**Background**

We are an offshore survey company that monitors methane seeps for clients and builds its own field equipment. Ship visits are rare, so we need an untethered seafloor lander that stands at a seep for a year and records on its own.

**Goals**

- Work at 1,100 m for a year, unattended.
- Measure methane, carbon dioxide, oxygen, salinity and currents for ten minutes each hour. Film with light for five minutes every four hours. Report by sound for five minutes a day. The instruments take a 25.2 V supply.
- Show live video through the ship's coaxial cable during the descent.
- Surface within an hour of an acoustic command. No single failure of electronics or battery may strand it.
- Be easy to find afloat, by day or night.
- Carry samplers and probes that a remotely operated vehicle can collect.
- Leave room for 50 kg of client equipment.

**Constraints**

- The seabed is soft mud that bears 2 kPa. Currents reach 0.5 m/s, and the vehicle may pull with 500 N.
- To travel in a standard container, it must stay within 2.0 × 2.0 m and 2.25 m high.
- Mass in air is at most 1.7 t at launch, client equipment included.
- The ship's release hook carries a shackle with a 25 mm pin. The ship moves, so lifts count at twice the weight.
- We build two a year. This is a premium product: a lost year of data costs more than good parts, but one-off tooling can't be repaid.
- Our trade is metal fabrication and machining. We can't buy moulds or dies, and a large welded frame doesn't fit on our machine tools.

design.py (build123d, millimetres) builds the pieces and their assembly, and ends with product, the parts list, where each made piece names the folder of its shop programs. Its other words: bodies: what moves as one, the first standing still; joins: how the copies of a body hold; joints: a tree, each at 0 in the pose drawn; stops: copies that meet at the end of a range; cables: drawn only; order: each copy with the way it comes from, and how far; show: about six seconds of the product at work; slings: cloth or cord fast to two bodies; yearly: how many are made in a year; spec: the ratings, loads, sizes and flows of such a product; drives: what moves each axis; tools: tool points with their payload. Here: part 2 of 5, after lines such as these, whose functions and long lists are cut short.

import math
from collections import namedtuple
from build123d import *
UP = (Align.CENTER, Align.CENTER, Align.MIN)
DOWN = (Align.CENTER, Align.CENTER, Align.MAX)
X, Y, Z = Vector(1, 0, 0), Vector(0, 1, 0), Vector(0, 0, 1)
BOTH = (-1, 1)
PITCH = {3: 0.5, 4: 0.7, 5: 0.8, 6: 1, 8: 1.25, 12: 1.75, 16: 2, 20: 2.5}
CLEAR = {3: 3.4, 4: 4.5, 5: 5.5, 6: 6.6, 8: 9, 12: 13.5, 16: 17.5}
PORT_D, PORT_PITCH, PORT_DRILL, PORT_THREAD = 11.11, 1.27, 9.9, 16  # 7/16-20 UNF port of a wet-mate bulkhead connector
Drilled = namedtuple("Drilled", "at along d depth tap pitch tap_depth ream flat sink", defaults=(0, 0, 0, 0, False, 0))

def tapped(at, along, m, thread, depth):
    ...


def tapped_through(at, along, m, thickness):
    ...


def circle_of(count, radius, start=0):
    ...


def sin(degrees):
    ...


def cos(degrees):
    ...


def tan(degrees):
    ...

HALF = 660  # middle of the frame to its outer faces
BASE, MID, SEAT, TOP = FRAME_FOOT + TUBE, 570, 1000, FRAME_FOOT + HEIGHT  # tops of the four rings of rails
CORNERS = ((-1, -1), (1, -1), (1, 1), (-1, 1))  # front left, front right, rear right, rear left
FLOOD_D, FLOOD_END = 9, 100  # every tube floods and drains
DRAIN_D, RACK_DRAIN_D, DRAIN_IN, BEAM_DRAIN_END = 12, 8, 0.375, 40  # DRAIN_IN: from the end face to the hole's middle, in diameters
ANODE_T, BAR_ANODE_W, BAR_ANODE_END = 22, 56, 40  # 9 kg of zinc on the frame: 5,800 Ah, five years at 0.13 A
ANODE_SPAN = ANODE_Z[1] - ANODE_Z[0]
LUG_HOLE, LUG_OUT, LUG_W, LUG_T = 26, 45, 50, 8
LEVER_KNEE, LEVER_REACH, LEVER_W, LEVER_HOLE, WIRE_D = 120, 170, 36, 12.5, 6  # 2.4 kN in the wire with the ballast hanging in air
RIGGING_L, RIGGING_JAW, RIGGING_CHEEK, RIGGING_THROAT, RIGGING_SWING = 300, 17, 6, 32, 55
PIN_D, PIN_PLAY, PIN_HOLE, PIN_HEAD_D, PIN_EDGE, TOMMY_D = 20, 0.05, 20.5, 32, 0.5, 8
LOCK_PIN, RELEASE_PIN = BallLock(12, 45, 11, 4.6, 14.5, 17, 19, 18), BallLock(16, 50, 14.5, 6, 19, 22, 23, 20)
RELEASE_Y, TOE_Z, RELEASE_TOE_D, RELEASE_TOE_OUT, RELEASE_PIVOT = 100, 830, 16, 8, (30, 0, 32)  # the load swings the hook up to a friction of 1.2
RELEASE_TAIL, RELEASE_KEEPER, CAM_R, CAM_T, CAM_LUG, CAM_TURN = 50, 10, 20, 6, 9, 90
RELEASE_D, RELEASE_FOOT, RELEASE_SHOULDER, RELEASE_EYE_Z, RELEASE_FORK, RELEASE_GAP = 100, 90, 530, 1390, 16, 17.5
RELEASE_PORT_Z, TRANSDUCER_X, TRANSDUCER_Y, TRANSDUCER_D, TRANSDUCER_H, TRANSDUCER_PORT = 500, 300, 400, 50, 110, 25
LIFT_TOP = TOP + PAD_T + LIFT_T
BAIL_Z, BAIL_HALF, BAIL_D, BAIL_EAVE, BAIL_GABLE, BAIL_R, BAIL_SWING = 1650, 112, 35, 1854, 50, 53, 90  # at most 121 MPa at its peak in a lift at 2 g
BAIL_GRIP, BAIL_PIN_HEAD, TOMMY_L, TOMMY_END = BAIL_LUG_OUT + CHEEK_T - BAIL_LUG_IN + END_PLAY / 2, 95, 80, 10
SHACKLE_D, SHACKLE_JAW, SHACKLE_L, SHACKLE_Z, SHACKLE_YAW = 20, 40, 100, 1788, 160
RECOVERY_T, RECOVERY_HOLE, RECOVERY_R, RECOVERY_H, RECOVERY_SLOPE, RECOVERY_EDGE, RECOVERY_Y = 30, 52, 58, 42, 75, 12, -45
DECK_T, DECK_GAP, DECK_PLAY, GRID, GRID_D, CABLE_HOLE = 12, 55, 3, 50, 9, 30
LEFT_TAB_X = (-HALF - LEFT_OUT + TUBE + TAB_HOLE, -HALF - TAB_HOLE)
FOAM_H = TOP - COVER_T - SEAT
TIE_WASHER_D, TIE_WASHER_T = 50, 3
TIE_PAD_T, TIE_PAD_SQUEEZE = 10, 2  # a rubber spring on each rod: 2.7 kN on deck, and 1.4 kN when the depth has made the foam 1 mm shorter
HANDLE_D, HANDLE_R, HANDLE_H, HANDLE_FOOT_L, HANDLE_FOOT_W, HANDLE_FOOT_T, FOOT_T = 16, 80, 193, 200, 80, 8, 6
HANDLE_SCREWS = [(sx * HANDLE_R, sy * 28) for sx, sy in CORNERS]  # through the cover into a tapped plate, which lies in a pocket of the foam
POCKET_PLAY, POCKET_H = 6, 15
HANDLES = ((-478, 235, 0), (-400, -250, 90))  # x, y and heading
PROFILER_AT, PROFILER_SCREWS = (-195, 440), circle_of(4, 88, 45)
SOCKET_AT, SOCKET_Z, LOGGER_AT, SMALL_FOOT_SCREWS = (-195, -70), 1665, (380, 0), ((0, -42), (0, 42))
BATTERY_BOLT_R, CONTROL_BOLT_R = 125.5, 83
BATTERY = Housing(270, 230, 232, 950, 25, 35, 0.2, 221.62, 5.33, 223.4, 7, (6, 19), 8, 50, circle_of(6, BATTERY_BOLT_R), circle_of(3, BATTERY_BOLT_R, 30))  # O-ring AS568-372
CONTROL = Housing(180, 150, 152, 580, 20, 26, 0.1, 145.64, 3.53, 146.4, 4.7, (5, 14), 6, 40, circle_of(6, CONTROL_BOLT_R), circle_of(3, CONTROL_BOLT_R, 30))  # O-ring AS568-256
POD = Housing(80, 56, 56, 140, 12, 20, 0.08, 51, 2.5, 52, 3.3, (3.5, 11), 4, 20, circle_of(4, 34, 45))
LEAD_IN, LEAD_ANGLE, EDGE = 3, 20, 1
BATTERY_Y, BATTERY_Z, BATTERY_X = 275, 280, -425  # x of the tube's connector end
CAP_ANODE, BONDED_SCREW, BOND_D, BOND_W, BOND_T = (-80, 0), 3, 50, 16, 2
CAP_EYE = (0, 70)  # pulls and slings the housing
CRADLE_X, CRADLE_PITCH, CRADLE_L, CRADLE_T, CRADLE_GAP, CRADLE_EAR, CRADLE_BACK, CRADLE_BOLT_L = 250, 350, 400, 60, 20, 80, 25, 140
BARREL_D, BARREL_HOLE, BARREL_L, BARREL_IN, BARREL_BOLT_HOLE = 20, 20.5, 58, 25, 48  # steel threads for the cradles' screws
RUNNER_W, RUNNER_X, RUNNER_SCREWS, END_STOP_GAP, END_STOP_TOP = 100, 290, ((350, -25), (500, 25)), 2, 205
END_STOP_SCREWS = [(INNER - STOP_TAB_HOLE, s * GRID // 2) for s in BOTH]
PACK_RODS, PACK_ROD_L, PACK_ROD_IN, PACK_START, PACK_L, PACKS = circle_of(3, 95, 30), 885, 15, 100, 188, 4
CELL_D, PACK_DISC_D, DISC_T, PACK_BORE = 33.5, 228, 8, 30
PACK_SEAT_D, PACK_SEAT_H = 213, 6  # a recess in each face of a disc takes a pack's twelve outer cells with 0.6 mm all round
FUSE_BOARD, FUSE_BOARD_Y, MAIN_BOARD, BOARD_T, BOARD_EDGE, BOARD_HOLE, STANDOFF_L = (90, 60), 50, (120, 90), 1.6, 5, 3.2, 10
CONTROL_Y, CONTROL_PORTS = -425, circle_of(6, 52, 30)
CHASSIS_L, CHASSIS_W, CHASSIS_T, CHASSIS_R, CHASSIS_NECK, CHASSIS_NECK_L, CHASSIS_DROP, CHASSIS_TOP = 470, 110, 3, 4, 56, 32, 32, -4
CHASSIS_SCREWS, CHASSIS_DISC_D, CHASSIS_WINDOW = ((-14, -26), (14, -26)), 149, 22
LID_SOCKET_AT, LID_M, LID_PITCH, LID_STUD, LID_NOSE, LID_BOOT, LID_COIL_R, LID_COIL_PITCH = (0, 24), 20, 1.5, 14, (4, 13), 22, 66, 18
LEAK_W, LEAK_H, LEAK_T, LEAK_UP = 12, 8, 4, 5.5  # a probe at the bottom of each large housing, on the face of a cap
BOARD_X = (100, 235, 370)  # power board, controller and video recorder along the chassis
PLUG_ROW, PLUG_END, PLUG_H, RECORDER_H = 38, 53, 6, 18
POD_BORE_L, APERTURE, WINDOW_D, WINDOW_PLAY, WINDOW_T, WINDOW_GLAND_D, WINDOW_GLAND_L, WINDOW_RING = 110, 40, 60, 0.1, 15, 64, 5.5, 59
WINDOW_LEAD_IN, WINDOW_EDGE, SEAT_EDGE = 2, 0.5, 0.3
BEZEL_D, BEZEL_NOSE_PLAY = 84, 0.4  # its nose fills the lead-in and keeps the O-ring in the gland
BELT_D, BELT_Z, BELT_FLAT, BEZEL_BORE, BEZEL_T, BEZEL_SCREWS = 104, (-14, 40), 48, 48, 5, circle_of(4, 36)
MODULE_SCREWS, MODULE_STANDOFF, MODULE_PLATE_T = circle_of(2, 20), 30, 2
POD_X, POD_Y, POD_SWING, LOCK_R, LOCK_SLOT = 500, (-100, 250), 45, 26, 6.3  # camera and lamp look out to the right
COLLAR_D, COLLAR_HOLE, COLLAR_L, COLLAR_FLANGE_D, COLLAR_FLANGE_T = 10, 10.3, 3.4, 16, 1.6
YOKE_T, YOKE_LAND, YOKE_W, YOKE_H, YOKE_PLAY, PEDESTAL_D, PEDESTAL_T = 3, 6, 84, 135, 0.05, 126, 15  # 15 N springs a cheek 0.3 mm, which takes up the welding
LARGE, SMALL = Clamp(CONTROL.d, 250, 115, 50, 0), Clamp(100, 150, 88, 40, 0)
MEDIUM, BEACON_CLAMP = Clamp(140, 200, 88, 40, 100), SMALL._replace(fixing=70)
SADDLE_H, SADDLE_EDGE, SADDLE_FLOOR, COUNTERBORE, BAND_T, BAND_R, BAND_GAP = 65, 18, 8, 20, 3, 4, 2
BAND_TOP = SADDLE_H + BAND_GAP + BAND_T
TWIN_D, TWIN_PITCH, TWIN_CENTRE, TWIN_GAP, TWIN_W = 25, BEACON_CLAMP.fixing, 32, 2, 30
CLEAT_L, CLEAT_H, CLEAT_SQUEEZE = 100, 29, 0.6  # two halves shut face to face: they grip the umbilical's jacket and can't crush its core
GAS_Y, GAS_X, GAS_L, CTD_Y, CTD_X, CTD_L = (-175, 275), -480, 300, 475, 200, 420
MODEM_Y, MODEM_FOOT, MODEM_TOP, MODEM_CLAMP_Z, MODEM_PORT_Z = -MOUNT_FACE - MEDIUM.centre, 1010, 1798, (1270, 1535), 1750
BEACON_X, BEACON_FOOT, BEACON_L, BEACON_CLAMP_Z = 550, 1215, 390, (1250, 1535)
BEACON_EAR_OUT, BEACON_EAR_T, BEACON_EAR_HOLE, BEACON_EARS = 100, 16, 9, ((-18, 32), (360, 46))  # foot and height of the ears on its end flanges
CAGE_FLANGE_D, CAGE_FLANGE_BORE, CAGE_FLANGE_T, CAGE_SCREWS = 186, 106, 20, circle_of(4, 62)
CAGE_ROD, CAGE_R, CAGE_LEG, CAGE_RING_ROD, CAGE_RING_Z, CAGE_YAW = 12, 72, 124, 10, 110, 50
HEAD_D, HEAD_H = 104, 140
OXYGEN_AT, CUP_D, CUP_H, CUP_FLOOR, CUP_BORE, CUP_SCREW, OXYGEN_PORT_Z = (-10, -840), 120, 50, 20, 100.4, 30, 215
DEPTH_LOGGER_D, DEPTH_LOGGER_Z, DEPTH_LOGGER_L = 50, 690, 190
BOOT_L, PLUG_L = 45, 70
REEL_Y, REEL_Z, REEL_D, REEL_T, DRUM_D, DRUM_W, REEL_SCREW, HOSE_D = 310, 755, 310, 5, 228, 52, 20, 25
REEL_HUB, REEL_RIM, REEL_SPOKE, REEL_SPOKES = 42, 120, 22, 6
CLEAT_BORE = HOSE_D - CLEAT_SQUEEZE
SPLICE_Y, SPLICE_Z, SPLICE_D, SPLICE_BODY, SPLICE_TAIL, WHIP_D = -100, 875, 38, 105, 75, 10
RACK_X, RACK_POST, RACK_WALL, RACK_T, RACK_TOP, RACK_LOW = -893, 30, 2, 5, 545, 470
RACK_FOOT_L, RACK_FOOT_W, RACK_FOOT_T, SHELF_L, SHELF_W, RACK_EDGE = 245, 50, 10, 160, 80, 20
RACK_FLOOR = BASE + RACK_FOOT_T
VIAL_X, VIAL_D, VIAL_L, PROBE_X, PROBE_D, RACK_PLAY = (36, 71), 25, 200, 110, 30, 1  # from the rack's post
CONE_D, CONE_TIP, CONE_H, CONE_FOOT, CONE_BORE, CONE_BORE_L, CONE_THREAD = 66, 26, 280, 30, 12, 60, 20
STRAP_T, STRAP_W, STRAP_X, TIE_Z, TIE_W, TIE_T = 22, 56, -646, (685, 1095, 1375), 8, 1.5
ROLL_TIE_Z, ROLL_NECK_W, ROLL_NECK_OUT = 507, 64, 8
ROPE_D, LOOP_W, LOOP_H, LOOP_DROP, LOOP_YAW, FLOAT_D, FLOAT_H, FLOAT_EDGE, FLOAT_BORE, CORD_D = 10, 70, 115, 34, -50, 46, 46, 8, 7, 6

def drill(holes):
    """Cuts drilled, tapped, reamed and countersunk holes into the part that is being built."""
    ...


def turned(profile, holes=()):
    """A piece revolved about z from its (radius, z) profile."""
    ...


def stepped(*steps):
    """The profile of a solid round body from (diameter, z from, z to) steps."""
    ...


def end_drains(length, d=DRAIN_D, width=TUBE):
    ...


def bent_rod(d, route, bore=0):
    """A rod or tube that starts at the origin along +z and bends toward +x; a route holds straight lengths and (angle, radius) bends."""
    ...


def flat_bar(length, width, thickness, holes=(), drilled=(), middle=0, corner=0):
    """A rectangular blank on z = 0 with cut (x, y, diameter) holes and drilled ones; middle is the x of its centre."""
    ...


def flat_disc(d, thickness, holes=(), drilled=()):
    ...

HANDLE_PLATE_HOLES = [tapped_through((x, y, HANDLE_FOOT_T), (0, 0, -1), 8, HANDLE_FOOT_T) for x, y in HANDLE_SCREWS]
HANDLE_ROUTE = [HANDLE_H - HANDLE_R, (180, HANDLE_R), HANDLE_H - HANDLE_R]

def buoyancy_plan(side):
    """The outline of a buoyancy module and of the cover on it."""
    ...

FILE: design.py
def make_buoyancy_module():
    with BuildPart() as module:
        extrude(buoyancy_plan(1), amount=FOAM_H)
        with BuildSketch(Plane.XY.offset(FOAM_H)):
            for x, y, heading in HANDLES:
                with Locations((-x, -y)):
                    RectangleRounded(HANDLE_FOOT_L + 2 * POCKET_PLAY, HANDLE_FOOT_W + 2 * POCKET_PLAY, 2 * POCKET_PLAY, rotation=heading)
        extrude(amount=-POCKET_H, mode=Mode.SUBTRACT)
    return module.part


def make_tie_pad():
    return flat_disc(TIE_WASHER_D, TIE_PAD_T, [(0, 0, CLEAR[16])])


def make_handle():
    return bent_rod(HANDLE_D, HANDLE_ROUTE)


def make_handle_foot():
    return flat_bar(HANDLE_FOOT_L, HANDLE_FOOT_W, HANDLE_FOOT_T, [(x, y, CLEAR[8]) for x, y in HANDLE_SCREWS], corner=6)


def make_handle_plate():
    return flat_bar(HANDLE_FOOT_L, HANDLE_FOOT_W, HANDLE_FOOT_T, drilled=HANDLE_PLATE_HOLES, corner=6)


# ================================================================ pressure housings
def board_holes(size):
    return [(sx * (size[0] / 2 - BOARD_EDGE), sy * (size[1] / 2 - BOARD_EDGE)) for sx, sy in CORNERS]


def mouth(h):
    """A seal bore from the tube's end face inward: lead-in, land and step, as (radius, depth)."""
    return [(h.bore / 2 + LEAD_IN * tan(LEAD_ANGLE), 0), (h.bore / 2, LEAD_IN), (h.bore / 2, h.spigot + 5), (h.stock_bore / 2, h.spigot + 5)]


def screw_taps(h, z, way):
    thread = h.screw_l - h.flange + 2 * PITCH[h.screw]
    return [tapped((x, y, z), (0, 0, way), h.screw, thread, thread + 4 * PITCH[h.screw]) for x, y in h.screws]


def tube_holes(h):
    return screw_taps(h, 0, 1) + screw_taps(h, h.length, -1)


def housing_tube(h):
    end = [(h.d / 2, EDGE), (h.d / 2 - EDGE, 0), *mouth(h)]
    return turned(end + [(r, h.length - z) for r, z in reversed(end)], tube_holes(h))


def cap_profile(h):
    """A piston cap: the flange lies below z = 0, the spigot with its two grooves above."""
    land = (h.bore - h.play) / 2
    grooves = [point for z in h.grooves for point in ((land, z), (h.groove_d / 2, z), (h.groove_d / 2, z + h.groove_w), (land, z + h.groove_w))]
    return [(0, -h.flange), (h.d / 2 - EDGE, -h.flange), (h.d / 2, EDGE - h.flange), (h.d / 2, 0), (land, 0), *grooves, (land, h.spigot - EDGE), (land - EDGE, h.spigot), (0, h.spigot)]


def cap_holes(h, ports, inside):
    """Screw and jacking holes in the flange, connector ports, and blind (x, y, thread, length) holes in the inner face."""
    return ([Drilled((x, y, -h.flange), (0, 0, 1), CLEAR[h.screw], h.flange + 4) for x, y in h.screws] + [tapped_through((x, y, -h.flange), (0, 0, 1), h.screw, h.flange) for x, y in h.jacks]
            + [Drilled((x, y, -h.flange), (0, 0, 1), PORT_DRILL, h.flange + h.spigot + 5, PORT_D, PORT_PITCH, PORT_THREAD) for x, y in ports]
            + [tapped((x, y, h.spigot), (0, 0, -1), m, length + 2 * PITCH[m], length + 6 * PITCH[m]) for x, y, m, length in inside])


FUSE_STANDOFFS = [(x, y + FUSE_BOARD_Y) for x, y in board_holes(FUSE_BOARD)]
BATTERY_CAP_HOLES = cap_holes(BATTERY, [(0, 0)], [(x, y, 8, PACK_ROD_IN) for x, y in PACK_RODS] + [(x, y, 3, 6) for x, y in FUSE_STANDOFFS])
BATTERY_CAP_HOLES += [tapped((x, y, -BATTERY.flange), (0, 0, 1), 8, 19, 23) for x, y in (CAP_ANODE, CAP_EYE)]
CONTROL_CAP_HOLES = cap_holes(CONTROL, [(0, 0), *CONTROL_PORTS], [(x, y, 4, 9) for x, y in CHASSIS_SCREWS])
POD_CAP_HOLES = cap_holes(POD, [(0, 0)], [(x, y, 3, 6) for x, y in MODULE_SCREWS])
POD_END = POD.length / 2
POD_REAR = [(r, z - POD_END) for r, z in mouth(POD)[:2]] + [(POD.bore / 2, POD_BORE_L - POD_END), (APERTURE / 2, POD_BORE_L - POD_END)]
WINDOW_SEAT_R, GLAND_FLOOR = (WINDOW_D + WINDOW_PLAY) / 2, POD_END - WINDOW_GLAND_L
POD_FRONT = [(WINDOW_GLAND_D / 2 + WINDOW_LEAD_IN * tan(LEAD_ANGLE), POD_END), (WINDOW_GLAND_D / 2, POD_END - WINDOW_LEAD_IN), (WINDOW_GLAND_D / 2, GLAND_FLOOR), (WINDOW_SEAT_R + SEAT_EDGE, GLAND_FLOOR),
             (WINDOW_SEAT_R, GLAND_FLOOR - SEAT_EDGE), (WINDOW_SEAT_R, POD_END - WINDOW_T), (APERTURE / 2, POD_END - WINDOW_T)]
POD_END_HOLES = screw_taps(POD, -POD_END, 1) + [tapped((x, y, POD_END), (0, 0, -1), 3, 8, 10) for x, y in BEZEL_SCREWS]
POD_PIVOT_HOLES = [tapped((s * BELT_FLAT, 0, z), (-s, 0, 0), 6, 10.5, 13.5) for s in BOTH for z in (0, LOCK_R)]
CHASSIS_STANDOFFS = [(at + x, y) for at in BOARD_X for x, y in board_holes(MAIN_BOARD)]
CHASSIS_HOLES = [tapped_through((x, y, 0), (0, 0, -1), 3, CHASSIS_T) for x, y in CHASSIS_STANDOFFS]
CHASSIS_DISC_HOLES = [tapped_through((x, y, DISC_T), (0, 0, -1), 4, DISC_T) for x, y in CHASSIS_SCREWS]
CHASSIS_DISC_HOLES.append(Drilled((*LID_SOCKET_AT, DISC_T), (0, 0, -1), LID_M - LID_PITCH, DISC_T + 12, LID_M, LID_PITCH, DISC_T + 3 * LID_PITCH))
PEDESTAL_HOLES = [tapped_through((x, 0, PEDESTAL_T), (0, 0, -1), m, PEDESTAL_T) for x, m in ((0, 6), (LOCK_R, 6), (-GRID, 8), (GRID, 8))]
BEZEL_HOLES = [Drilled((x, y, BEZEL_T), (0, 0, -1), CLEAR[3], BEZEL_T + 3) for x, y in BEZEL_SCREWS]
BEZEL_PROFILE = [(BEZEL_BORE / 2, BEZEL_T), (BEZEL_BORE / 2, 0), *[((d + s * BEZEL_NOSE_PLAY) / 2, z) for d, s, ends in ((WINDOW_D, 1, (0, -WINDOW_LEAD_IN)), (WINDOW_GLAND_D, -1, (-WINDOW_LEAD_IN, 0))) for z in ends],
                 (BEZEL_D / 2, 0), (BEZEL_D / 2, BEZEL_T)]
YOKE_IN = BELT_FLAT + YOKE_PLAY
PACK_SEAT = [(PACK_SEAT_D / 2 + EDGE, PACK_SEAT_H), (PACK_SEAT_D / 2, PACK_SEAT_H - EDGE), (PACK_SEAT_D / 2, 0), (PACK_BORE / 2 + EDGE, 0), (PACK_BORE / 2, -EDGE)]  # radius, and height over the web
PACK_DISC_HOLES = [Drilled((x, y, DISC_T), (0, 0, -1), CLEAR[8], DISC_T + 4) for x, y in PACK_RODS]
COLLAR_H = COLLAR_L + COLLAR_FLANGE_T
COLLAR_PROFILE = [(CLEAR[6] / 2, 0), (COLLAR_D / 2, 0), (COLLAR_D / 2, COLLAR_L), (COLLAR_FLANGE_D / 2, COLLAR_L), (COLLAR_FLANGE_D / 2, COLLAR_H), (CLEAR[6] / 2, COLLAR_H)]


def make_battery_tube():
    return housing_tube(BATTERY)


def make_battery_cap():
    return turned(cap_profile(BATTERY), BATTERY_CAP_HOLES)


def make_bonding_strap():
    """Lies on the bare seat under an anode; its tail goes under the head of a screw whose thread is bare in the tube."""
    reach = BATTERY_BOLT_R + CAP_ANODE[0]
    with BuildPart() as strap:
        with BuildSketch():
            Circle(BOND_D / 2)
            with Locations((reach / 2, 0)):
                SlotCenterToCenter(reach, BOND_W)
            with Locations((0, 0), (reach, 0)):
                Circle(CLEAR[8] / 2, mode=Mode.SUBTRACT)
        extrude(amount=BOND_T)
    return strap.part


def make_pack_disc():
    """Its web stands on z = 0; its rim carries the packs and bears on the tube."""
    face = [(PACK_DISC_D / 2, PACK_SEAT_H - EDGE), (PACK_DISC_D / 2 - EDGE, PACK_SEAT_H), *PACK_SEAT]
    return turned([(r, DISC_T + z) for r, z in face] + [(r, -z) for r, z in reversed(face)], PACK_DISC_HOLES)


def make_control_tube():
    return housing_tube(CONTROL)


def make_control_cap():
    return turned(cap_profile(CONTROL), CONTROL_CAP_HOLES)


def make_chassis():
    """A tray along x with its top on z = 0 and a foot bent down at each end."""
    with BuildPart() as tray:
        with BuildSketch(Plane.XZ) as side:
            Rectangle(CHASSIS_L, CHASSIS_DROP, align=(Align.MIN, Align.MAX))
            fillet(side.vertices().group_by(Axis.Y)[-1], CHASSIS_R + CHASSIS_T)
            with Locations((CHASSIS_T, -CHASSIS_T)):
                RectangleRounded(CHASSIS_L - 2 * CHASSIS_T, 2 * CHASSIS_DROP, CHASSIS_R, align=(Align.MIN, Align.MAX), mode=Mode.SUBTRACT)
        extrude(amount=CHASSIS_NECK / 2, both=True)
        with Locations((CHASSIS_L / 2, 0, 0)):
            Box(CHASSIS_L - 2 * CHASSIS_NECK_L, CHASSIS_W, CHASSIS_T, align=DOWN)
        drill(CHASSIS_HOLES + [Drilled((0, y, z - CHASSIS_TOP), (1, 0, 0), CLEAR[4], CHASSIS_L) for y, z in CHASSIS_SCREWS])
    return tray.part


def make_chassis_disc():
    return flat_disc(CHASSIS_DISC_D, DISC_T, [(x, y, CHASSIS_WINDOW) for x, y in CONTROL_PORTS], CHASSIS_DISC_HOLES)


def bare_board(size):
    return flat_bar(*size, BOARD_T, [(x, y, BOARD_HOLE) for x, y in board_holes(size)])


def make_fuse_board():
    return bare_board(FUSE_BOARD)


def make_power_board():
    return bare_board(MAIN_BOARD)


def make_controller_board():
    return bare_board(MAIN_BOARD)


def make_pod_body():
    """Houses the camera or the lamp; it looks along +z and tilts about x on the flats of its belt."""
    r = POD.d / 2
    outside = [(r, POD_END), (r, BELT_Z[1]), (BELT_D / 2, BELT_Z[1]), (BELT_D / 2, BELT_Z[0]), (r, BELT_Z[0]), (r, -POD_END)]
    with BuildPart() as body:
        add(turned(outside + POD_REAR + POD_FRONT[::-1]))
        Box(2 * BELT_FLAT, 2 * BELT_D, 2 * POD.length, mode=Mode.INTERSECT)
        drill(POD_END_HOLES + POD_PIVOT_HOLES)
    return body.part


def make_pod_cap():
    return turned(cap_profile(POD), POD_CAP_HOLES)


def make_bezel():
    return turned(BEZEL_PROFILE, BEZEL_HOLES)


def pivot_cuts():
    """A pivot hole, and the lock screw's slot, whose ends are the stops."""
    with BuildSketch() as cuts:
        with BuildLine(mode=Mode.PRIVATE) as arc:
            CenterArc((0, 0), LOCK_R, -POD_SWING, 2 * POD_SWING)
        SlotArc(arc.wire(), LOCK_SLOT)
        Circle(COLLAR_HOLE / 2)
    return cuts.sketch


def make_yoke_base():
    """Pans on the pedestal; the two cheeks are welded to it."""
    cuts = pivot_cuts()
    with BuildPart() as base:
        with BuildSketch():
            RectangleRounded(YOKE_W, 2 * (YOKE_IN + YOKE_T + YOKE_LAND), YOKE_LAND / 2)
            add(cuts, mode=Mode.SUBTRACT)
        extrude(amount=YOKE_T)
    return base.part


def make_yoke_cheek():
    """Its origin is the tilt axis."""
    cuts = pivot_cuts()
    with BuildPart() as cheek:
        with BuildSketch():
            Circle(YOKE_W / 2)
            Rectangle(YOKE_W, YOKE_H - YOKE_T, align=(Align.CENTER, Align.MAX))
            add(cuts, mode=Mode.SUBTRACT)
        extrude(amount=YOKE_T)
    return cheek.part


def make_pivot_collar():
    """The pivot screw is tightened on it, so that the yoke stays free to turn and can't work the screw loose."""
    return turned(COLLAR_PROFILE)


def make_pedestal():
    return flat_disc(PEDESTAL_D, PEDESTAL_T, drilled=PEDESTAL_HOLES)


# ================================================================ cradles and clamps: x across, y away from the seat, z along what is held
CRADLE_CENTRE = BATTERY_Z - BASE
LOWER_CRADLE_H = CRADLE_CENTRE - CRADLE_GAP / 2
EAR_TOP = CRADLE_GAP / 2 + CRADLE_EAR


def across(pitch, top, d, depth):
    return [Drilled((s * pitch / 2, top, 0), (0, -1, 0), d, depth) for s in BOTH]


def both_ends(pitch, top, m, thread):
    """Tapped holes from above for the cap's screws and from below for the deck's."""
    return [tapped((s * pitch / 2, y, 0), (0, way, 0), m, thread, thread + 2 * PITCH[m]) for y, way in ((top, -1), (0, 1)) for s in BOTH]


def counterbored(pitch, top):
    return across(pitch, top, CLEAR[8], top + 5) + [hole._replace(flat=True) for hole in across(pitch, top, COUNTERBORE, top - SADDLE_FLOOR)]


BARRELS = [(s * CRADLE_PITCH / 2, y, way) for y, way in ((BARREL_IN, -1), (LOWER_CRADLE_H - BARREL_IN, 1)) for s in BOTH]  # and the way that its screw pulls it
LOWER_CRADLE_HOLES = ([Drilled((x, y, CRADLE_T / 2), (0, 0, -1), BARREL_HOLE, CRADLE_T + 8) for x, y, _ in BARRELS]
                      + [Drilled((x, y + way * BARREL_IN, 0), (0, -way, 0), CLEAR[12], BARREL_BOLT_HOLE) for x, y, way in BARRELS])
BARREL_NUT_HOLES = [tapped_through((0, BARREL_D / 2, BARREL_L / 2), (0, -1, 0), 12, BARREL_D)]
RUNNER_T = CRADLE_CENTRE - BATTERY.d / 2
RUNNER_HOLES = [Drilled((x, y, 0), (0, 0, 1), CLEAR[12], RUNNER_T + 6) for x, y in END_STOP_SCREWS] + [tapped_through((x, y, 0), (0, 0, 1), 8, RUNNER_T) for x, y in RUNNER_SCREWS]
END_STOP_HOLES = [Drilled((x, y, END_STOP_TOP), (0, 0, -1), CLEAR[12], END_STOP_TOP - BASE + 6) for x, y in END_STOP_SCREWS]
UPPER_CRADLE_HOLES = across(CRADLE_PITCH, EAR_TOP, CLEAR[12], CRADLE_EAR + 6)
TWIN_H = TWIN_CENTRE - TWIN_GAP / 2
TWIN_SEATS = [(s * TWIN_PITCH / 2, TWIN_CENTRE, TWIN_D) for s in BOTH]
TWIN_SADDLE_HOLES = counterbored(TWIN_PITCH, TWIN_H) + [tapped_through((s * SMALL.pitch / 2, TWIN_H, 0), (0, -1, 0), 8, TWIN_H) for s in BOTH]
TWIN_CAP_HOLES = across(SMALL.pitch, TWIN_H, CLEAR[8], TWIN_H + 5)
CLEAT_HOLES = across(BEACON_CLAMP.fixing, CLEAT_H, CLEAR[8], CLEAT_H + 5)


def saddle_holes(clamp):
    if not clamp.fixing:
        return both_ends(clamp.pitch, SADDLE_H, 8, 25)
    return both_ends(clamp.pitch, SADDLE_H, 8, 25)[:2] + counterbored(clamp.fixing, SADDLE_H)


def seat_block(length, height, width, seats, holes):
    """A block with round (x, y, diameter) seats in its upper face."""
    with BuildPart() as block:
        with BuildSketch():
            Rectangle(length, height, align=(Align.CENTER, Align.MIN))
            for x, y, d in seats:
                with Locations((x, y)):
                    Circle(d / 2, mode=Mode.SUBTRACT)
        extrude(amount=width / 2, both=True)
        drill(holes)
    return block.part


def saddle(clamp):
    return seat_block(clamp.pitch + 2 * SADDLE_EDGE, SADDLE_H, clamp.width, [(0, clamp.centre, clamp.d)], saddle_holes(clamp))


def band(clamp):
    """An omega strap; its feet stand clear of the saddle, so that the screws draw it tight."""
    r, foot, end = clamp.d / 2, SADDLE_H + BAND_GAP, clamp.pitch / 2 + SADDLE_EDGE
    with BuildPart() as strap:
        with BuildSketch() as section:
            with Locations((0, clamp.centre)):
                Circle(r + BAND_T)
            split(bisect_by=Plane.XZ.offset(-clamp.centre), keep=Keep.BOTTOM)
            with Locations((0, foot)):
                Rectangle(2 * (r + BAND_T), clamp.centre - foot, align=(Align.CENTER, Align.MIN))
                Rectangle(2 * end, BAND_T, align=(Align.CENTER, Align.MIN))
            with Locations((0, clamp.centre)):
                Circle(r, mode=Mode.SUBTRACT)
                Rectangle(2 * r, clamp.centre, align=(Align.CENTER, Align.MAX), mode=Mode.SUBTRACT)
            for x, y, radius in ((r + BAND_T, foot + BAND_T, BAND_R), (r, foot, BAND_R + BAND_T)):
                fillet([v for v in section.vertices() if abs(abs(v.X) - x) + abs(v.Y - y) < 0.01], radius)
        extrude(amount=clamp.width / 2, both=True)
        drill(across(clamp.pitch, BAND_TOP, CLEAR[8], BAND_T))
    return strap.part


def make_lower_cradle():
    return seat_block(CRADLE_L, LOWER_CRADLE_H, CRADLE_T, [(0, CRADLE_CENTRE, BATTERY.d)], LOWER_CRADLE_HOLES)


def make_upper_cradle():
    """Its origin lies on the housing's axis."""
    with BuildPart() as cradle:
        with BuildSketch() as outline:
            Circle(BATTERY.d / 2 + CRADLE_BACK)
            Rectangle(CRADLE_L, 2 * EAR_TOP)
            fillet([v for v in outline.vertices() if abs(v.Y - EAR_TOP) < 0.01 and abs(v.X) < CRADLE_PITCH / 2], CRADLE_BACK)
            split(bisect_by=Plane.XZ.offset(-CRADLE_GAP / 2), keep=Keep.BOTTOM)
            Circle(BATTERY.d / 2, mode=Mode.SUBTRACT)
        extrude(amount=CRADLE_T / 2, both=True)
        drill(UPPER_CRADLE_HOLES)
    return cradle.part


def make_barrel_nut():
    return turned(stepped((BARREL_D, 0, BARREL_L)), BARREL_NUT_HOLES)


def make_runner():
    """Level with the cradles' seats, and out over the side rail; x is that of the frame."""
    return flat_bar(HALF - RUNNER_X, RUNNER_W, RUNNER_T, drilled=RUNNER_HOLES, middle=(HALF + RUNNER_X) / 2)


def end_stop(face, foot):
    """A block from a cap's face out over the side rail; x and z are those of the frame."""
    with BuildPart() as stop:
        with Locations((HALF, 0, foot)):
            Box(HALF - face - END_STOP_GAP, RUNNER_W, END_STOP_TOP - foot, align=(Align.MAX, Align.CENTER, Align.MIN))
        drill(END_STOP_HOLES)
    return stop.part


def make_left_stop():
    return end_stop(BATTERY.flange - BATTERY_X, BASE)


def make_right_stop():
    return end_stop(BATTERY_X + BATTERY.length + BATTERY.flange, BASE + RUNNER_T)


def make_large_saddle():
    return saddle(LARGE)


def make_medium_saddle():
    return saddle(MEDIUM)


def make_small_saddle():
    return saddle(SMALL)


def make_beacon_saddle():
    return saddle(BEACON_CLAMP)


def make_large_band():
    return band(LARGE)


def make_medium_band():
    return band(MEDIUM)


def make_small_band():
    return band(SMALL)


def make_twin_saddle():
    return seat_block(SMALL.pitch + 2 * SADDLE_EDGE, TWIN_H, TWIN_W, TWIN_SEATS, TWIN_SADDLE_HOLES)


def make_twin_cap():
    return seat_block(SMALL.pitch + 2 * SADDLE_EDGE, TWIN_H, TWIN_W, TWIN_SEATS, TWIN_CAP_HOLES)


def make_hose_cleat():
    """One half of a cleat."""
    return seat_block(CLEAT_L, CLEAT_H, TWIN_W, [(0, CLEAT_H, CLEAT_BORE)], CLEAT_HOLES)


# ================================================================ cage, reel, racks and small fittings
CAGE_HOOP_ROUTE = [CAGE_LEG, (180, CAGE_R), CAGE_LEG]
CAGE_RIB_ROUTE = [CAGE_LEG + CAGE_ROD / 2, (90, CAGE_R - CAGE_ROD / 2)]
CAGE_RING_R = CAGE_R + (CAGE_ROD + CAGE_RING_ROD) / 2
CAGE_FLANGE_HOLES = [Drilled((x, y, CAGE_FLANGE_T), (0, 0, -1), CLEAR[5], CAGE_FLANGE_T + 4) for x, y in CAGE_SCREWS]
REEL_HOLES = [(s * REEL_SCREW, 0, CLEAR[8]) for s in BOTH]
DRUM_HOLES = [Drilled((x, y, DRUM_W), (0, 0, -1), d, DRUM_W + 5) for x, y, d in REEL_HOLES]
RACK_POST_L = RACK_TOP - RACK_T - RACK_FLOOR
RACK_POST_HOLES = end_drains(RACK_POST_L, RACK_DRAIN_D, RACK_POST)[:1]
CUP_HOLES = [tapped_through((s * CUP_SCREW, 0, 0), (0, 0, 1), 8, CUP_FLOOR) for s in BOTH] + [tapped_through((CUP_D / 2, 0, (CUP_H + CUP_FLOOR) / 2), (-1, 0, 0), 5, (CUP_D - CUP_BORE) / 2)]
CONE_HOLES = [tapped((0, 0, 0), (0, 0, 1), 8, CONE_THREAD + 3, CONE_THREAD + 8)]


def make_cage_flange():
    return flat_disc(CAGE_FLANGE_D, CAGE_FLANGE_T, [(0, 0, CAGE_FLANGE_BORE)], CAGE_FLANGE_HOLES)


def make_cage_hoop():
    return bent_rod(CAGE_ROD, CAGE_HOOP_ROUTE)


def make_cage_rib():
    return bent_rod(CAGE_ROD, CAGE_RIB_ROUTE)


def make_cage_ring():
    with BuildPart() as ring:
        Torus(CAGE_RING_R, CAGE_RING_ROD / 2)
    return ring.part

def make_reel_cheek():
    with BuildPart() as cheek:
        with BuildSketch():
            Circle(REEL_D / 2)
            Circle(REEL_RIM, mode=Mode.SUBTRACT)
            Circle(REEL_HUB)
            with PolarLocations((REEL_HUB + REEL_RIM) / 2, REEL_SPOKES):
                Rectangle(REEL_RIM - REEL_HUB + REEL_SPOKE, REEL_SPOKE)
            with Locations(*[(x, y) for x, y, _ in REEL_HOLES]):
                Circle(CLEAR[8] / 2, mode=Mode.SUBTRACT)
        extrude(amount=REEL_T)
    return cheek.part


def make_reel_drum():
    """The reel is screwed fast: the umbilical is coiled on it by hand."""
    return flat_disc(DRUM_D, DRUM_W, drilled=DRUM_HOLES)


def make_rack_foot():
    return flat_bar(RACK_FOOT_L, RACK_FOOT_W, RACK_FOOT_T, [(x - RACK_X, 0, CLEAR[8]) for x in LEFT_TAB_X], middle=RACK_FOOT_L / 2 - RACK_EDGE, corner=5)


def make_rack_post():
    with BuildPart() as tube:
        with BuildSketch(Plane.YZ):
            RectangleRounded(RACK_POST, RACK_POST, 2 * RACK_WALL)
            RectangleRounded(RACK_POST - 2 * RACK_WALL, RACK_POST - 2 * RACK_WALL, RACK_WALL, mode=Mode.SUBTRACT)
        extrude(amount=RACK_POST_L / 2, both=True)
        drill(RACK_POST_HOLES)
    return tube.part


def make_upper_shelf():
    """The post vents through the hole at the origin."""
    holes = [(0, 0, FLOOD_D), (PROBE_X, 0, PROBE_D + RACK_PLAY)] + [(x, 0, VIAL_D + RACK_PLAY) for x in VIAL_X]
    return flat_bar(SHELF_L, SHELF_W, RACK_T, holes, middle=SHELF_L / 2 - RACK_EDGE, corner=5)


def make_lower_shelf():
    length = SHELF_L - RACK_EDGE - RACK_POST / 2
    return flat_bar(length, RACK_FOOT_W, RACK_T, [(PROBE_X, 0, PROBE_D + RACK_PLAY)], middle=(RACK_POST + length) / 2, corner=5)


def make_lance_holster():
    return turned([(0, 0), (CONE_D / 2, 0), (CONE_D / 2, CONE_FOOT), (CONE_TIP / 2, CONE_H), (CONE_BORE / 2, CONE_H), (CONE_BORE / 2, CONE_H - CONE_BORE_L), (0, CONE_H - CONE_BORE_L)], CONE_HOLES)


def make_sensor_cup():
    return turned([(0, 0), (CUP_D / 2, 0), (CUP_D / 2, CUP_H), (CUP_BORE / 2 + EDGE, CUP_H), (CUP_BORE / 2, CUP_H - EDGE), (CUP_BORE / 2, CUP_FLOOR), (0, CUP_FLOOR)], CUP_HOLES)


def make_grab_float():
    r, h = FLOAT_D / 2, FLOAT_H / 2
    return turned([(FLOAT_BORE / 2, -h), (r - FLOAT_EDGE, -h), (r, FLOAT_EDGE - h), (r, h - FLOAT_EDGE), (r - FLOAT_EDGE, h), (FLOAT_BORE / 2, h)])


# ================================================================ bought: fasteners and seals
SOCKET_HEAD = {3: (5.5, 2.5), 4: (7, 3), 5: (8.5, 4), 6: (10, 5), 8: (13, 6), 12: (18, 10)}  # ISO 4762: head, key
HEXAGON = {8: (13, 5.3, 6.8, 9.5), 12: (18, 7.5, 10.8, 14.9), 16: (24, 10, 14.8, 19.1), 20: (30, 12.5, 18, 22.8)}  # flats, bolt head, nut, ISO 7040 lock nut


def make_cap_screw(m, length):
    head, key = SOCKET_HEAD[m]
    with BuildPart() as screw:
        Cylinder(head / 2, m, align=UP)
        Cylinder(m / 2, length, align=DOWN)
        with BuildSketch(Plane.XY.offset(m)):
            RegularPolygon(key / 2, 6, major_radius=False)
        extrude(amount=-0.55 * m, mode=Mode.SUBTRACT)
    return screw.part


def make_button_screw(length):
    """ISO 7380 M8."""
    with BuildPart() as screw:
        add(turned([(0, -length), (4, -length), (4, 0), (7, 0), (7, 0.7), (6.3, 1.8), (3, 4.4), (0, 4.4)]))
        with BuildSketch(Plane.XY.offset(4.4)):
            RegularPolygon(2.5, 6, major_radius=False)
        extrude(amount=-2.6, mode=Mode.SUBTRACT)
    return screw.part


def make_set_screw(m, length):
    with BuildPart() as screw:
        Cylinder(m / 2, length, align=DOWN)
        with BuildSketch():
            RegularPolygon(m / 4, 6, major_radius=False)
        extrude(amount=-m / 2, mode=Mode.SUBTRACT)
    return screw.part


def make_hex_bolt(m, length):
    flats, head, _, _ = HEXAGON[m]
    with BuildPart() as bolt:
        with BuildSketch():
            RegularPolygon(flats / 2, 6, major_radius=False)
        extrude(amount=head)
        Cylinder(m / 2, length, align=DOWN)
    return bolt.part


NORMAL_WASHER, WIDE_WASHER, WIDE_M12_WASHER = (16, 1.6), (24, 2), (37, 3)
# screws that bear on plastic: thread, length and captive washer
WASHER_SCREWS = {"Guide screw": (12, 40, WIDE_WASHER), "Panel screw": (8, 25, WIDE_WASHER), "Pedestal screw": (8, 25, WIDE_WASHER), "Saddle screw": (8, 35, WIDE_WASHER), "Cup screw": (8, 30, WIDE_WASHER),
                 "Reel screw": (8, 140, WIDE_WASHER), "Mount screw": (8, 20, NORMAL_WASHER), "Cleat screw": (8, 70, NORMAL_WASHER), "Runner screw": (8, 35, WIDE_WASHER),
                 "Cradle bolt": (12, CRADLE_BOLT_L, WIDE_M12_WASHER), "Stop screw": (12, 120, WIDE_M12_WASHER)}


def make_washer_screw(m, length, washer, button=False):
    """ISO 10644; the origin lies on the washer's lower face."""
    d, thickness = washer
    plain = make_button_screw(length) if button else make_cap_screw(m, length)
    with BuildPart() as screw:
        Cylinder(d / 2, thickness, align=UP)
        with Locations((0, 0, thickness)):
            add(plain)
    return screw.part


def make_eye_bolt():
    """DIN 580 M8."""
    with BuildPart() as bolt:
        add(turned([(0, -13), (4, -13), (4, 0), (10, 0), (10, 2.7), (2.5, 6), (0, 6)]))
        with Locations(Plane((0, 0, 18), z_dir=X)):
            Torus(14, 4)
    return bolt.part


def make_ball_lock_pin(size):
    """Its shoulder lies on z = 0 and its balls stand out along x; pin, handle and button are one piece here."""
    length = size.grip + size.tip
    with BuildPart() as pin:
        add(turned([(0, -length), (0.35 * size.d, -length), (size.d / 2, 0.15 * size.d - length), (size.d / 2, 0), *stepped((size.shoulder, 0, 3), (size.d - 2, 3, size.handle_h + 8))[1:]]))
        with BuildSketch(Plane.XY.offset(3)):
            SlotOverall(50, size.handle_w)
        extrude(amount=size.handle_h)
        with Locations(*[(s * (size.over - size.ball) / 2, 0, -size.grip - size.ball / 2) for s in BOTH]):
            Sphere(size.ball / 2)
    return pin.part


def make_tommy_bar():
    """ISO 2338."""
    r = TOMMY_D / 2
    return turned([(0, 0), (r - 0.8, 0), (r, 0.8), (r, TOMMY_L - 0.8), (r - 0.8, TOMMY_L), (0, TOMMY_L)])


def make_lock_nut(m):
    flats, _, height, overall = HEXAGON[m]
    with BuildPart() as nut:
        with BuildSketch():
            RegularPolygon(flats / 2, 6, major_radius=False)
        extrude(amount=height)
        with Locations((0, 0, height)):
            Cone(0.47 * flats, 0.4 * flats, overall - height, align=UP)
        Hole(m / 2)
    return nut.part


def make_threaded_rod(m, length):
    return turned(stepped((m, -length, 0)))


def make_washer(bore, d, thickness):
    return flat_disc(d, thickness, [(0, 0, bore)])


def make_o_ring(bore, cord):
    with BuildPart() as ring:
        Torus((bore + cord) / 2, cord / 2)
    return ring.part


def make_standoff(length):
    """Male-female hexagon standoff M3, 5.5 across flats."""
    with BuildPart() as standoff:
        with BuildSketch():
            RegularPolygon(2.75, 6, major_radius=False, rotation=30)
        extrude(amount=length)
        Cylinder(1.5, 6, align=DOWN)
        drill([Drilled((0, 0, length), (0, 0, -1), 3, 6)])
    return standoff.part


# ================================================================ bought: connectors, instruments and rigging
SLEEVE_D, SLEEVE_FROM, SLEEVE_TO, PORT_STUD = 15.5, 12, 28, 13


def port_fitting(above):
    """A 7/16-20 UNF stud under a 19 mm hexagon, whose face holds its own O-ring."""
    with BuildPart() as fitting:
        add(turned(stepped((PORT_D, -PORT_STUD, 0), *above)))
        with BuildSketch():
            RegularPolygon(9.5, 6, major_radius=False)
        extrude(amount=8)
    return fitting.part


def make_bulkhead_connector():
    return port_fitting([(SLEEVE_D, 0, SLEEVE_TO)])


def make_purge_plug():
    return port_fitting([(14, 0, 14)])


def make_cable_plug():
    return turned([(0, SLEEVE_TO), (SLEEVE_D / 2, SLEEVE_TO), (SLEEVE_D / 2, SLEEVE_FROM), (12, SLEEVE_FROM), (12, 40), (9, 42), (7, PLUG_L), (0, PLUG_L)])


def make_shorting_plug():
    return turned([(0, SLEEVE_TO), (SLEEVE_D / 2, SLEEVE_TO), (SLEEVE_D / 2, SLEEVE_FROM), (12, SLEEVE_FROM), (12, 40), (7, 44), (7, 55), (11, 58), (11, 64), (0, 64)])


def make_lid_socket():
    return turned(stepped((LID_M, -LID_STUD, 0), (26, 0, 3), (LID_M, 3, LID_NOSE[1])))


def make_lid_plug():
    """A coupling ring under an elbow, whose boot takes the tails side by side from -y."""
    start, end = LID_NOSE
    with BuildPart() as plug:
        add(turned([(0, end), (LID_M / 2, end), (LID_M / 2, start), *stepped((26, start, end + 1), (LID_M, end + 1, end + 19))[1:]]))
        with Locations((0, 0, end)):
            Box(8, LID_BOOT, 18, align=(Align.CENTER, Align.MAX, Align.MIN))
    return plug.part


def make_leak_probe():
    return flat_bar(LEAK_W, LEAK_H, LEAK_T, corner=1)


def make_cell_pack():
    """Three layers of D cells in a sleeve; the tie rods pass at its missing corners and the leads down its middle."""
    cells = circle_of(6, CELL_D, 30) + circle_of(6, 2 * CELL_D, 30) + circle_of(6, CELL_D * math.sqrt(3))
    cells += [p for s in BOTH for p in circle_of(6, CELL_D * math.sqrt(7), s * math.degrees(math.atan(1 / math.sqrt(27))))]
    with BuildPart() as pack:
        with BuildSketch():
            Circle(2.3 * CELL_D)
            with Locations(*cells):
                Circle(CELL_D / 2 + 0.5)
            Circle(PACK_BORE / 2, mode=Mode.SUBTRACT)
        extrude(amount=PACK_L)
    return pack.part


def make_video_recorder():
    with BuildPart() as unit:
        add(bare_board(MAIN_BOARD))
        Box(MAIN_BOARD[0] - 24, MAIN_BOARD[1] - 6, RECORDER_H, align=UP)
    return unit.part


def make_desiccant():
    return flat_bar(100, 60, 18, corner=10)


def make_pod_desiccant():
    return flat_bar(24, 14, 22, corner=3)


def pod_module(steps):
    with BuildPart() as module:
        add(turned(stepped((POD.bore - 4, 0, MODULE_PLATE_T), *steps)))
        drill([Drilled((x, y, 0), (0, 0, 1), BOARD_HOLE, MODULE_PLATE_T) for x, y in MODULE_SCREWS])
    return module.part


def make_camera_module():
    return pod_module([(32, MODULE_PLATE_T, 34), (24, 34, 56), (30, 56, 70)])


def make_lamp_module():
    return pod_module([(32, MODULE_PLATE_T, 48), (20, 48, 54), (32, 54, 70)])


def make_window():
    with BuildPart() as window:
        Cylinder(WINDOW_D / 2, WINDOW_T, align=UP)
        chamfer(window.edges().filter_by(GeomType.CIRCLE), WINDOW_EDGE)
    return window.part


def make_release_body():
    """The latched toe lies at the origin; the fork at the top straddles the hanger lug, and the transducer plugs into the upper cap."""
    x, _, z = RELEASE_PIVOT
    eye, half, under_cam = RELEASE_EYE_Z - TOE_Z, RELEASE_TOE_D / 2, z + RELEASE_TAIL - CAM_LUG - 1
    with BuildPart() as body:
        add(turned(stepped((RELEASE_D, RELEASE_FOOT, 130), (RELEASE_D - 8, 130, 470), (RELEASE_D, 470, RELEASE_SHOULDER))))
        with Locations(Plane((RELEASE_D / 2, 0, RELEASE_PORT_Z), z_dir=X)):
            Cylinder(12, 5, align=DOWN)
            add(make_bulkhead_connector())
        with Locations(*[(s * (RELEASE_GAP + RELEASE_FORK) / 2, 0, RELEASE_SHOULDER) for s in BOTH]):
            Box(RELEASE_FORK, 50, eye - RELEASE_SHOULDER + 22, align=UP)
        with Locations(*[(x + 3, s * (half + 5.1), RELEASE_FOOT) for s in BOTH]):
            Box(24, 10, RELEASE_FOOT - z + 12, align=DOWN)
        with Locations((x + 11, 0, RELEASE_FOOT)):
            Box(8, 2 * half + 1, RELEASE_FOOT - under_cam, align=DOWN)  # the shut hook's tail lies against this bridge
        with BuildSketch(Plane.XZ):  # the keeper stands across the toe's tip, and the open hook's tail falls on it
            Polygon((-RELEASE_KEEPER, -half), (-RELEASE_KEEPER, under_cam), (-CAM_R - 2, under_cam), (-CAM_R - 2, RELEASE_FOOT), (-40, RELEASE_FOOT), (-CAM_R, -half), align=None)
        extrude(amount=half, both=True)
        drill([Drilled((-30, 0, eye), (1, 0, 0), RELEASE_PIN.d + 0.1, 60), Drilled((x, -30, z), (0, 1, 0), 12.1, 60), Drilled((0, 0, RELEASE_FOOT), (0, 0, 1), CAM_R + 0.1, 30)])
    return body.part


def make_release_cam():
    """On the motor's shaft; its lug stands before the hook's tail until it is turned aside."""
    top = RELEASE_FOOT - 0.1
    with BuildPart() as cam:
        with Locations((0, 0, top - CAM_T)):
            Cylinder(CAM_R, CAM_LUG, align=DOWN)
        with Locations((CAM_R, 0, top)):
            Box(18, 12, 2 * (CAM_T + CAM_LUG), mode=Mode.INTERSECT)
        add(turned(stepped((2 * CAM_R, top - CAM_T, top), (CAM_R, top, top + 30))))
    return cam.part


def make_release_hook():
    """A lever with the toe below its pivot and the tail above."""
    x, _, z = RELEASE_PIVOT
    half, root, top = RELEASE_TOE_D / 2, RELEASE_TOE_OUT, z + RELEASE_TAIL
    with BuildPart() as hook:
        with BuildSketch(Plane.XZ):
            Polygon((root, -half), (x, -half), (x + 14, z - 6), (x + 14, z + 6), (x + 7, top - 15), (x + 7, top), (CAM_R, top), (CAM_R, z + 18), (root, half + 4), align=None)
        extrude(amount=half, both=True)
        with Locations(Plane((root, 0, 0), z_dir=-X)):
            add(turned([(0, 0), (half, 0), (half, 2 * root - 1), (half - 1, 2 * root), (0, 2 * root)]))
        with Locations(Plane((x, 0, z), z_dir=Y)):
            Cylinder(6, 36)
    return hook.part


def make_rigging_screw():
    """The jaw's bolt lies along y through the origin, and the wire leaves along z; drawn at the middle of its travel."""
    outer = RIGGING_JAW + 2 * RIGGING_CHEEK
    with BuildPart() as screw:
        with BuildSketch(Plane.XZ):
            with Locations((0, RIGGING_THROAT / 2)):
                SlotCenterToCenter(RIGGING_THROAT, 26, rotation=90)
        extrude(amount=outer / 2, both=True)
        Box(outer, RIGGING_JAW, 2 * RIGGING_THROAT, mode=Mode.SUBTRACT)
        add(turned(stepped((12, RIGGING_THROAT + 4, 70), (19, 70, 77), (20, 77, 217), (19, 217, 224), (12, 224, RIGGING_L))))
        drill([Drilled((0, -outer, 0), (0, 1, 0), LEVER_HOLE, 2 * outer)])
    return screw.part


def with_boot(profile, z, radius, holes=()):
    """A round instrument with a moulded cable boot on its +x side."""
    with BuildPart() as unit:
        add(turned(profile, holes))
        with Locations(Plane((radius - 4, 0, z), z_dir=X)):
            Cone(15, 9, BOOT_L + 4, align=UP)
    return unit.part


def make_acoustic_modem():
    top = MODEM_TOP - MODEM_FOOT
    return with_boot(stepped((50, -60, -25), (120, -25, 0), (MEDIUM.d, 0, top)), MODEM_PORT_Z - MODEM_FOOT, MEDIUM.d / 2, [Drilled((x, y, top), (0, 0, -1), 5, 14) for x, y in CAGE_SCREWS])


def domed(d, height, edge):
    with BuildPart() as dome:
        Cylinder(d / 2, height, align=UP)
        fillet(dome.edges().sort_by(Axis.Z)[-1], edge)
    return dome.part


def make_modem_head():
    return domed(HEAD_D, HEAD_H, 20)


def make_beacon():
    with BuildPart() as beacon:
        add(turned(stepped((SMALL.d + 8, 0, 12), (SMALL.d, 12, BEACON_L - 4), (125, BEACON_L - 4, BEACON_L + 20))))
        for foot, height in BEACON_EARS:
            with Locations((-BEACON_EAR_OUT, 0, foot)):
                Box(BEACON_EAR_OUT - SMALL.d / 2 + 5, BEACON_EAR_T, height, align=(Align.MIN, Align.CENTER, Align.MIN))
            drill([Drilled((15 - BEACON_EAR_OUT, -BEACON_EAR_T, foot + height / 2), (0, 1, 0), BEACON_EAR_HOLE, 2 * BEACON_EAR_T)])
    return beacon.part


def make_beacon_dome():
    return domed(SMALL.d, 60, 22)


def make_radio_beacon():
    return turned(stepped((TWIN_D, -200, 235)))


def make_flasher():
    return turned(stepped((16, -140, -60), (TWIN_D, -60, 20), (38, 20, 90), (16, 90, 160), (10, 160, 200)))


def sensor_profile(length, nose):
    """Along z: a cable boot below z = 0, the can, and its sensing end."""
    return [(0, -BOOT_L), (8, -BOOT_L), *stepped((26, -12, 0), (SMALL.d, 0, length), *nose)[1:]]


def make_gas_sensor():
    return turned(sensor_profile(GAS_L, [(84, GAS_L, GAS_L + 20), (60, GAS_L + 20, GAS_L + 28)]))


def make_ctd():
    with BuildPart() as ctd:
        add(turned(sensor_profile(CTD_L, [(22, CTD_L, CTD_L + 80)])))
        with Locations((0, 0, CTD_L)):
            with PolarLocations(38, 4):
                Cylinder(4, 100, align=UP)
        with Locations((0, 0, CTD_L + 100)):
            Cylinder(46, 8, align=UP)
    return ctd.part


def make_oxygen_sensor():
    return with_boot(stepped((SMALL.d, 0, 120), (90, 120, 205), (SMALL.d, 205, 220), (45, 220, 265)), OXYGEN_PORT_Z - BASE - CUP_FLOOR, SMALL.d / 2)


def foot_holes(places):
    return [Drilled((x, y, 0), (0, 0, 1), CLEAR[6], FOOT_T) for x, y in places]


PROFILER_D, PROFILER_H, PROFILER_PORT = 150, 130, 35
SOCKET_D, SOCKET_BOOT, SOCKET_BOOT_D = 40, 85, (38, 32)  # its boot is moulded on to the umbilical's jacket


def make_current_profiler():
    return with_boot(stepped((200, 0, FOOT_T), (PROFILER_D, FOOT_T, PROFILER_H)), PROFILER_PORT, PROFILER_D / 2, foot_holes(PROFILER_SCREWS))


def make_profiler_head():
    with BuildPart() as head:
        Cone(PROFILER_D / 2, 50, 45, align=UP)
        with PolarLocations(36, 4):
            with Locations(Location((0, 0, 36), (0, 20, 0))):
                Cylinder(24, 30)
    return head.part


def make_umbilical_socket():
    with BuildPart() as socket:
        add(turned(stepped((SOCKET_D, 0, 140), (28, 140, 165))))
        with Locations(Plane((0, 0, SOCKET_Z - TOP), z_dir=X)):
            Cone(*(d / 2 for d in SOCKET_BOOT_D), SOCKET_BOOT, align=UP)
        Box(SOCKET_D, 104, FOOT_T, align=UP)
        drill(foot_holes(SMALL_FOOT_SCREWS))
    return socket.part


def make_umbilical_splice():
    """The umbilical enters from +z and the whip leaves toward -z; the shoulders of its neck pass any pull to the cleat."""
    neck = TWIN_W / 2
    return turned([(0, -SPLICE_TAIL), (WHIP_D / 2 + 3, -SPLICE_TAIL), *stepped((SPLICE_D, -neck - 12, -neck), (CLEAT_BORE, -neck, neck), (SPLICE_D, neck, SPLICE_BODY - 25))[1:-1],
                   (HOSE_D / 2 + 3, SPLICE_BODY), (0, SPLICE_BODY)])


def make_release_transducer():
    with BuildPart() as transducer:
        add(with_boot(stepped((104, 0, FOOT_T), (TRANSDUCER_D, FOOT_T, 2 * TRANSDUCER_PORT)), TRANSDUCER_PORT, TRANSDUCER_D / 2, foot_holes(SMALL_FOOT_SCREWS)))
        add(domed(TRANSDUCER_D - 6, TRANSDUCER_H, 15))
    return transducer.part


def make_attitude_logger():
    return turned(stepped((104, 0, FOOT_T), (66, FOOT_T, 80)), foot_holes(SMALL_FOOT_SCREWS))


def make_depth_logger():
    return turned(stepped((DEPTH_LOGGER_D, 0, DEPTH_LOGGER_L - 20), (30, DEPTH_LOGGER_L - 20, DEPTH_LOGGER_L)))


def make_sample_vial():
    return turned(stepped((VIAL_D, 0, VIAL_L - 30), (16, VIAL_L - 30, VIAL_L)))


def make_probe():
    """Hangs by its collar at z = 0."""
    return turned(stepped((12, -250, -190), (PROBE_D, -190, 0), (40, 0, 12), (22, 12, 130)))


def make_lance():
    return turned(stepped((CONE_BORE - 1, -CONE_BORE_L, 25), (32, 25, 65)))


def make_anode():
    return turned([(4.5, 0), (36, 0), (28, ANODE_T), (4.5, ANODE_T)])


def make_bar_anode():
    return flat_bar(ANODE_SPAN + 2 * BAR_ANODE_END, BAR_ANODE_W, ANODE_T, [(s * ANODE_SPAN / 2, 0, CLEAR[8]) for s in BOTH], corner=15)


def make_shackle():
    """The pin's axis is y, and the bow reaches along +x."""
    r = (SHACKLE_JAW + SHACKLE_D) / 2
    with BuildPart() as bow:
        with BuildLine():
            Line((0, r), (SHACKLE_L - r, r))
            ThreePointArc((SHACKLE_L - r, r), (SHACKLE_L, 0), (SHACKLE_L - r, -r))
            Line((SHACKLE_L - r, -r), (0, -r))
        with BuildSketch(Plane((0, r, 0), z_dir=X)):
            Circle(SHACKLE_D / 2)
        sweep()
        with Locations(*[Plane((0, s * r, 0), z_dir=Y) for s in BOTH]):
            Cylinder(SHACKLE_D, SHACKLE_D + 2)
        drill([Drilled((0, -2 * r, 0), (0, 1, 0), SHACKLE_D, 4 * r), Drilled((0, 0, 0), (0, 1, 0), SHACKLE_D + 0.6, 2 * r)])
    return bow.part


def make_shackle_pin():
    return turned(stepped((SHACKLE_D, -SHACKLE_JAW - 2 * SHACKLE_D - 2, 0), (1.5 * SHACKLE_D, 0, 5), (SHACKLE_D, 5, 22)))


def make_stopper_knot():
    """Keeps a float from rising off its cord."""
    return domed(14, 10, 5)


def make_rope_loop():
    """Hitched round the rim under a lug's eye, whose middle is the origin."""
    rim = (LUG_HOLE + LUG_W) / 4
    hitch = math.hypot(LUG_W - LUG_HOLE, 2 * LUG_T) / 4 + ROPE_D / 2 - 0.5
    with BuildPart() as loop:
        with Locations(Plane((0, 0, -LOOP_DROP - LOOP_H / 2), x_dir=Z, z_dir=(-sin(LOOP_YAW), cos(LOOP_YAW), 0))):
            add(rope_oval())
        with Locations(Plane((0, 0, -rim), z_dir=X)):
            Torus(hitch, ROPE_D / 2)
    return loop.part


def rope_oval():
    with BuildPart() as oval:
        with BuildLine():
            EllipticalCenterArc((0, 0), LOOP_H / 2, LOOP_W / 2, start_angle=0, arc_size=360)
        with BuildSketch(Plane((LOOP_H / 2, 0, 0), z_dir=Y)):
            Circle(ROPE_D / 2)
        sweep(is_frenet=True)
    return oval.part


def webbing(stations):
    """A flat or bunched strap, lofted through (point, width, thickness, the way its width lies) stations."""
    points = [Vector(s[0]) for s in stations]
    with BuildPart() as strap:
        for k, (_, width, thickness, wide) in enumerate(stations):
            ahead, behind = points[min(k + 1, len(points) - 1)] - points[k], points[k] - points[max(k - 1, 0)]
            along = sum((v.normalized() for v in (ahead, behind) if v.length), Vector()).normalized()
            with BuildSketch(Plane(points[k], x_dir=Vector(wide) - along * Vector(wide).dot(along), z_dir=along)):
                Rectangle(width, thickness) if thickness == WEBBING_T else Ellipse(width / 2, thickness / 2)
        loft(ruled=True)
    return strap.part


STRAP_Y, STRAP_EYE_R, STRAP_EYE_T, ROLL_Z, ROLL_D = -HALF - STRAP_T / 2, 26, 18, 455, 80
RECOVERY_AT, RECOVERY_RIM = Vector(0, RECOVERY_Y, LIFT_TOP + RECOVERY_H), (RECOVERY_HOLE / 2 + RECOVERY_R) / 2
WEBBING_T, CHOKE_Z, CHOKE_W, SEWN_EYE_ANGLE = 3, 1395, 40, 60
SHACKLE_WAY = Vector(cos(SHACKLE_YAW), sin(SHACKLE_YAW), 0)
SHACKLE_AT = Vector(-BAIL_HALF, 0, SHACKLE_Z) - SHACKLE_WAY * (BAIL_D + SHACKLE_D) / 2
SHACKLE_CROWN = SHACKLE_AT + SHACKLE_WAY * SHACKLE_L


def make_recovery_strap():
    """From its rolled-up end, up the front left post and over the cover to the recovery eye. A vehicle pulls it free, and it slides up to the eye's crown."""
    slant, eye = (1, -1, 0.5), RECOVERY_AT - Y * RECOVERY_RIM
    stations = [((STRAP_X - 4, STRAP_Y - 30, ROLL_Z), 70, STRAP_T, X), *[((STRAP_X, STRAP_Y - ROLL_NECK_OUT, ROLL_TIE_Z + s * 12), ROLL_NECK_W, STRAP_T, X) for s in BOTH],
                ((STRAP_X + 6, STRAP_Y - 8, 560), 84, STRAP_T, X), ((STRAP_X, STRAP_Y, 650), STRAP_W, STRAP_T, X), ((STRAP_X, STRAP_Y, 1395), STRAP_W, STRAP_T, X),
                ((-680, STRAP_Y - 2, 1480), 62, STRAP_T, X), ((-680, STRAP_Y - 2, 1550), 66, STRAP_T, X), ((-668, -660, 1595), 76, 26, (1, -0.5, 0)), ((-625, -622, 1618), 84, 30, slant),
                ((-540, -565, 1612), 76, 30, slant), ((-380, -470, 1584), 60, 26, (0.6, -1, 0.2)), ((-250, -360, 1578), STRAP_W, 26, (1, -1, 0)), ((-130, -260, 1590), STRAP_W, 26, (1, -1, 0)),
                ((-25, -170, 1616), 40, STRAP_T, X), (eye - Y * (STRAP_EYE_R + 1), 16, 12, X)]
    with BuildPart() as strap:
        add(webbing(stations))
        with Locations(eye):
            Torus(STRAP_EYE_R, STRAP_EYE_T / 2)
        with Locations(Plane((STRAP_X - 34, STRAP_Y - ROLL_D / 2 + 6, ROLL_Z), z_dir=X)):
            add(domed(ROLL_D, 100, 16).moved(Location((0, 0, -50))))
    return strap.part
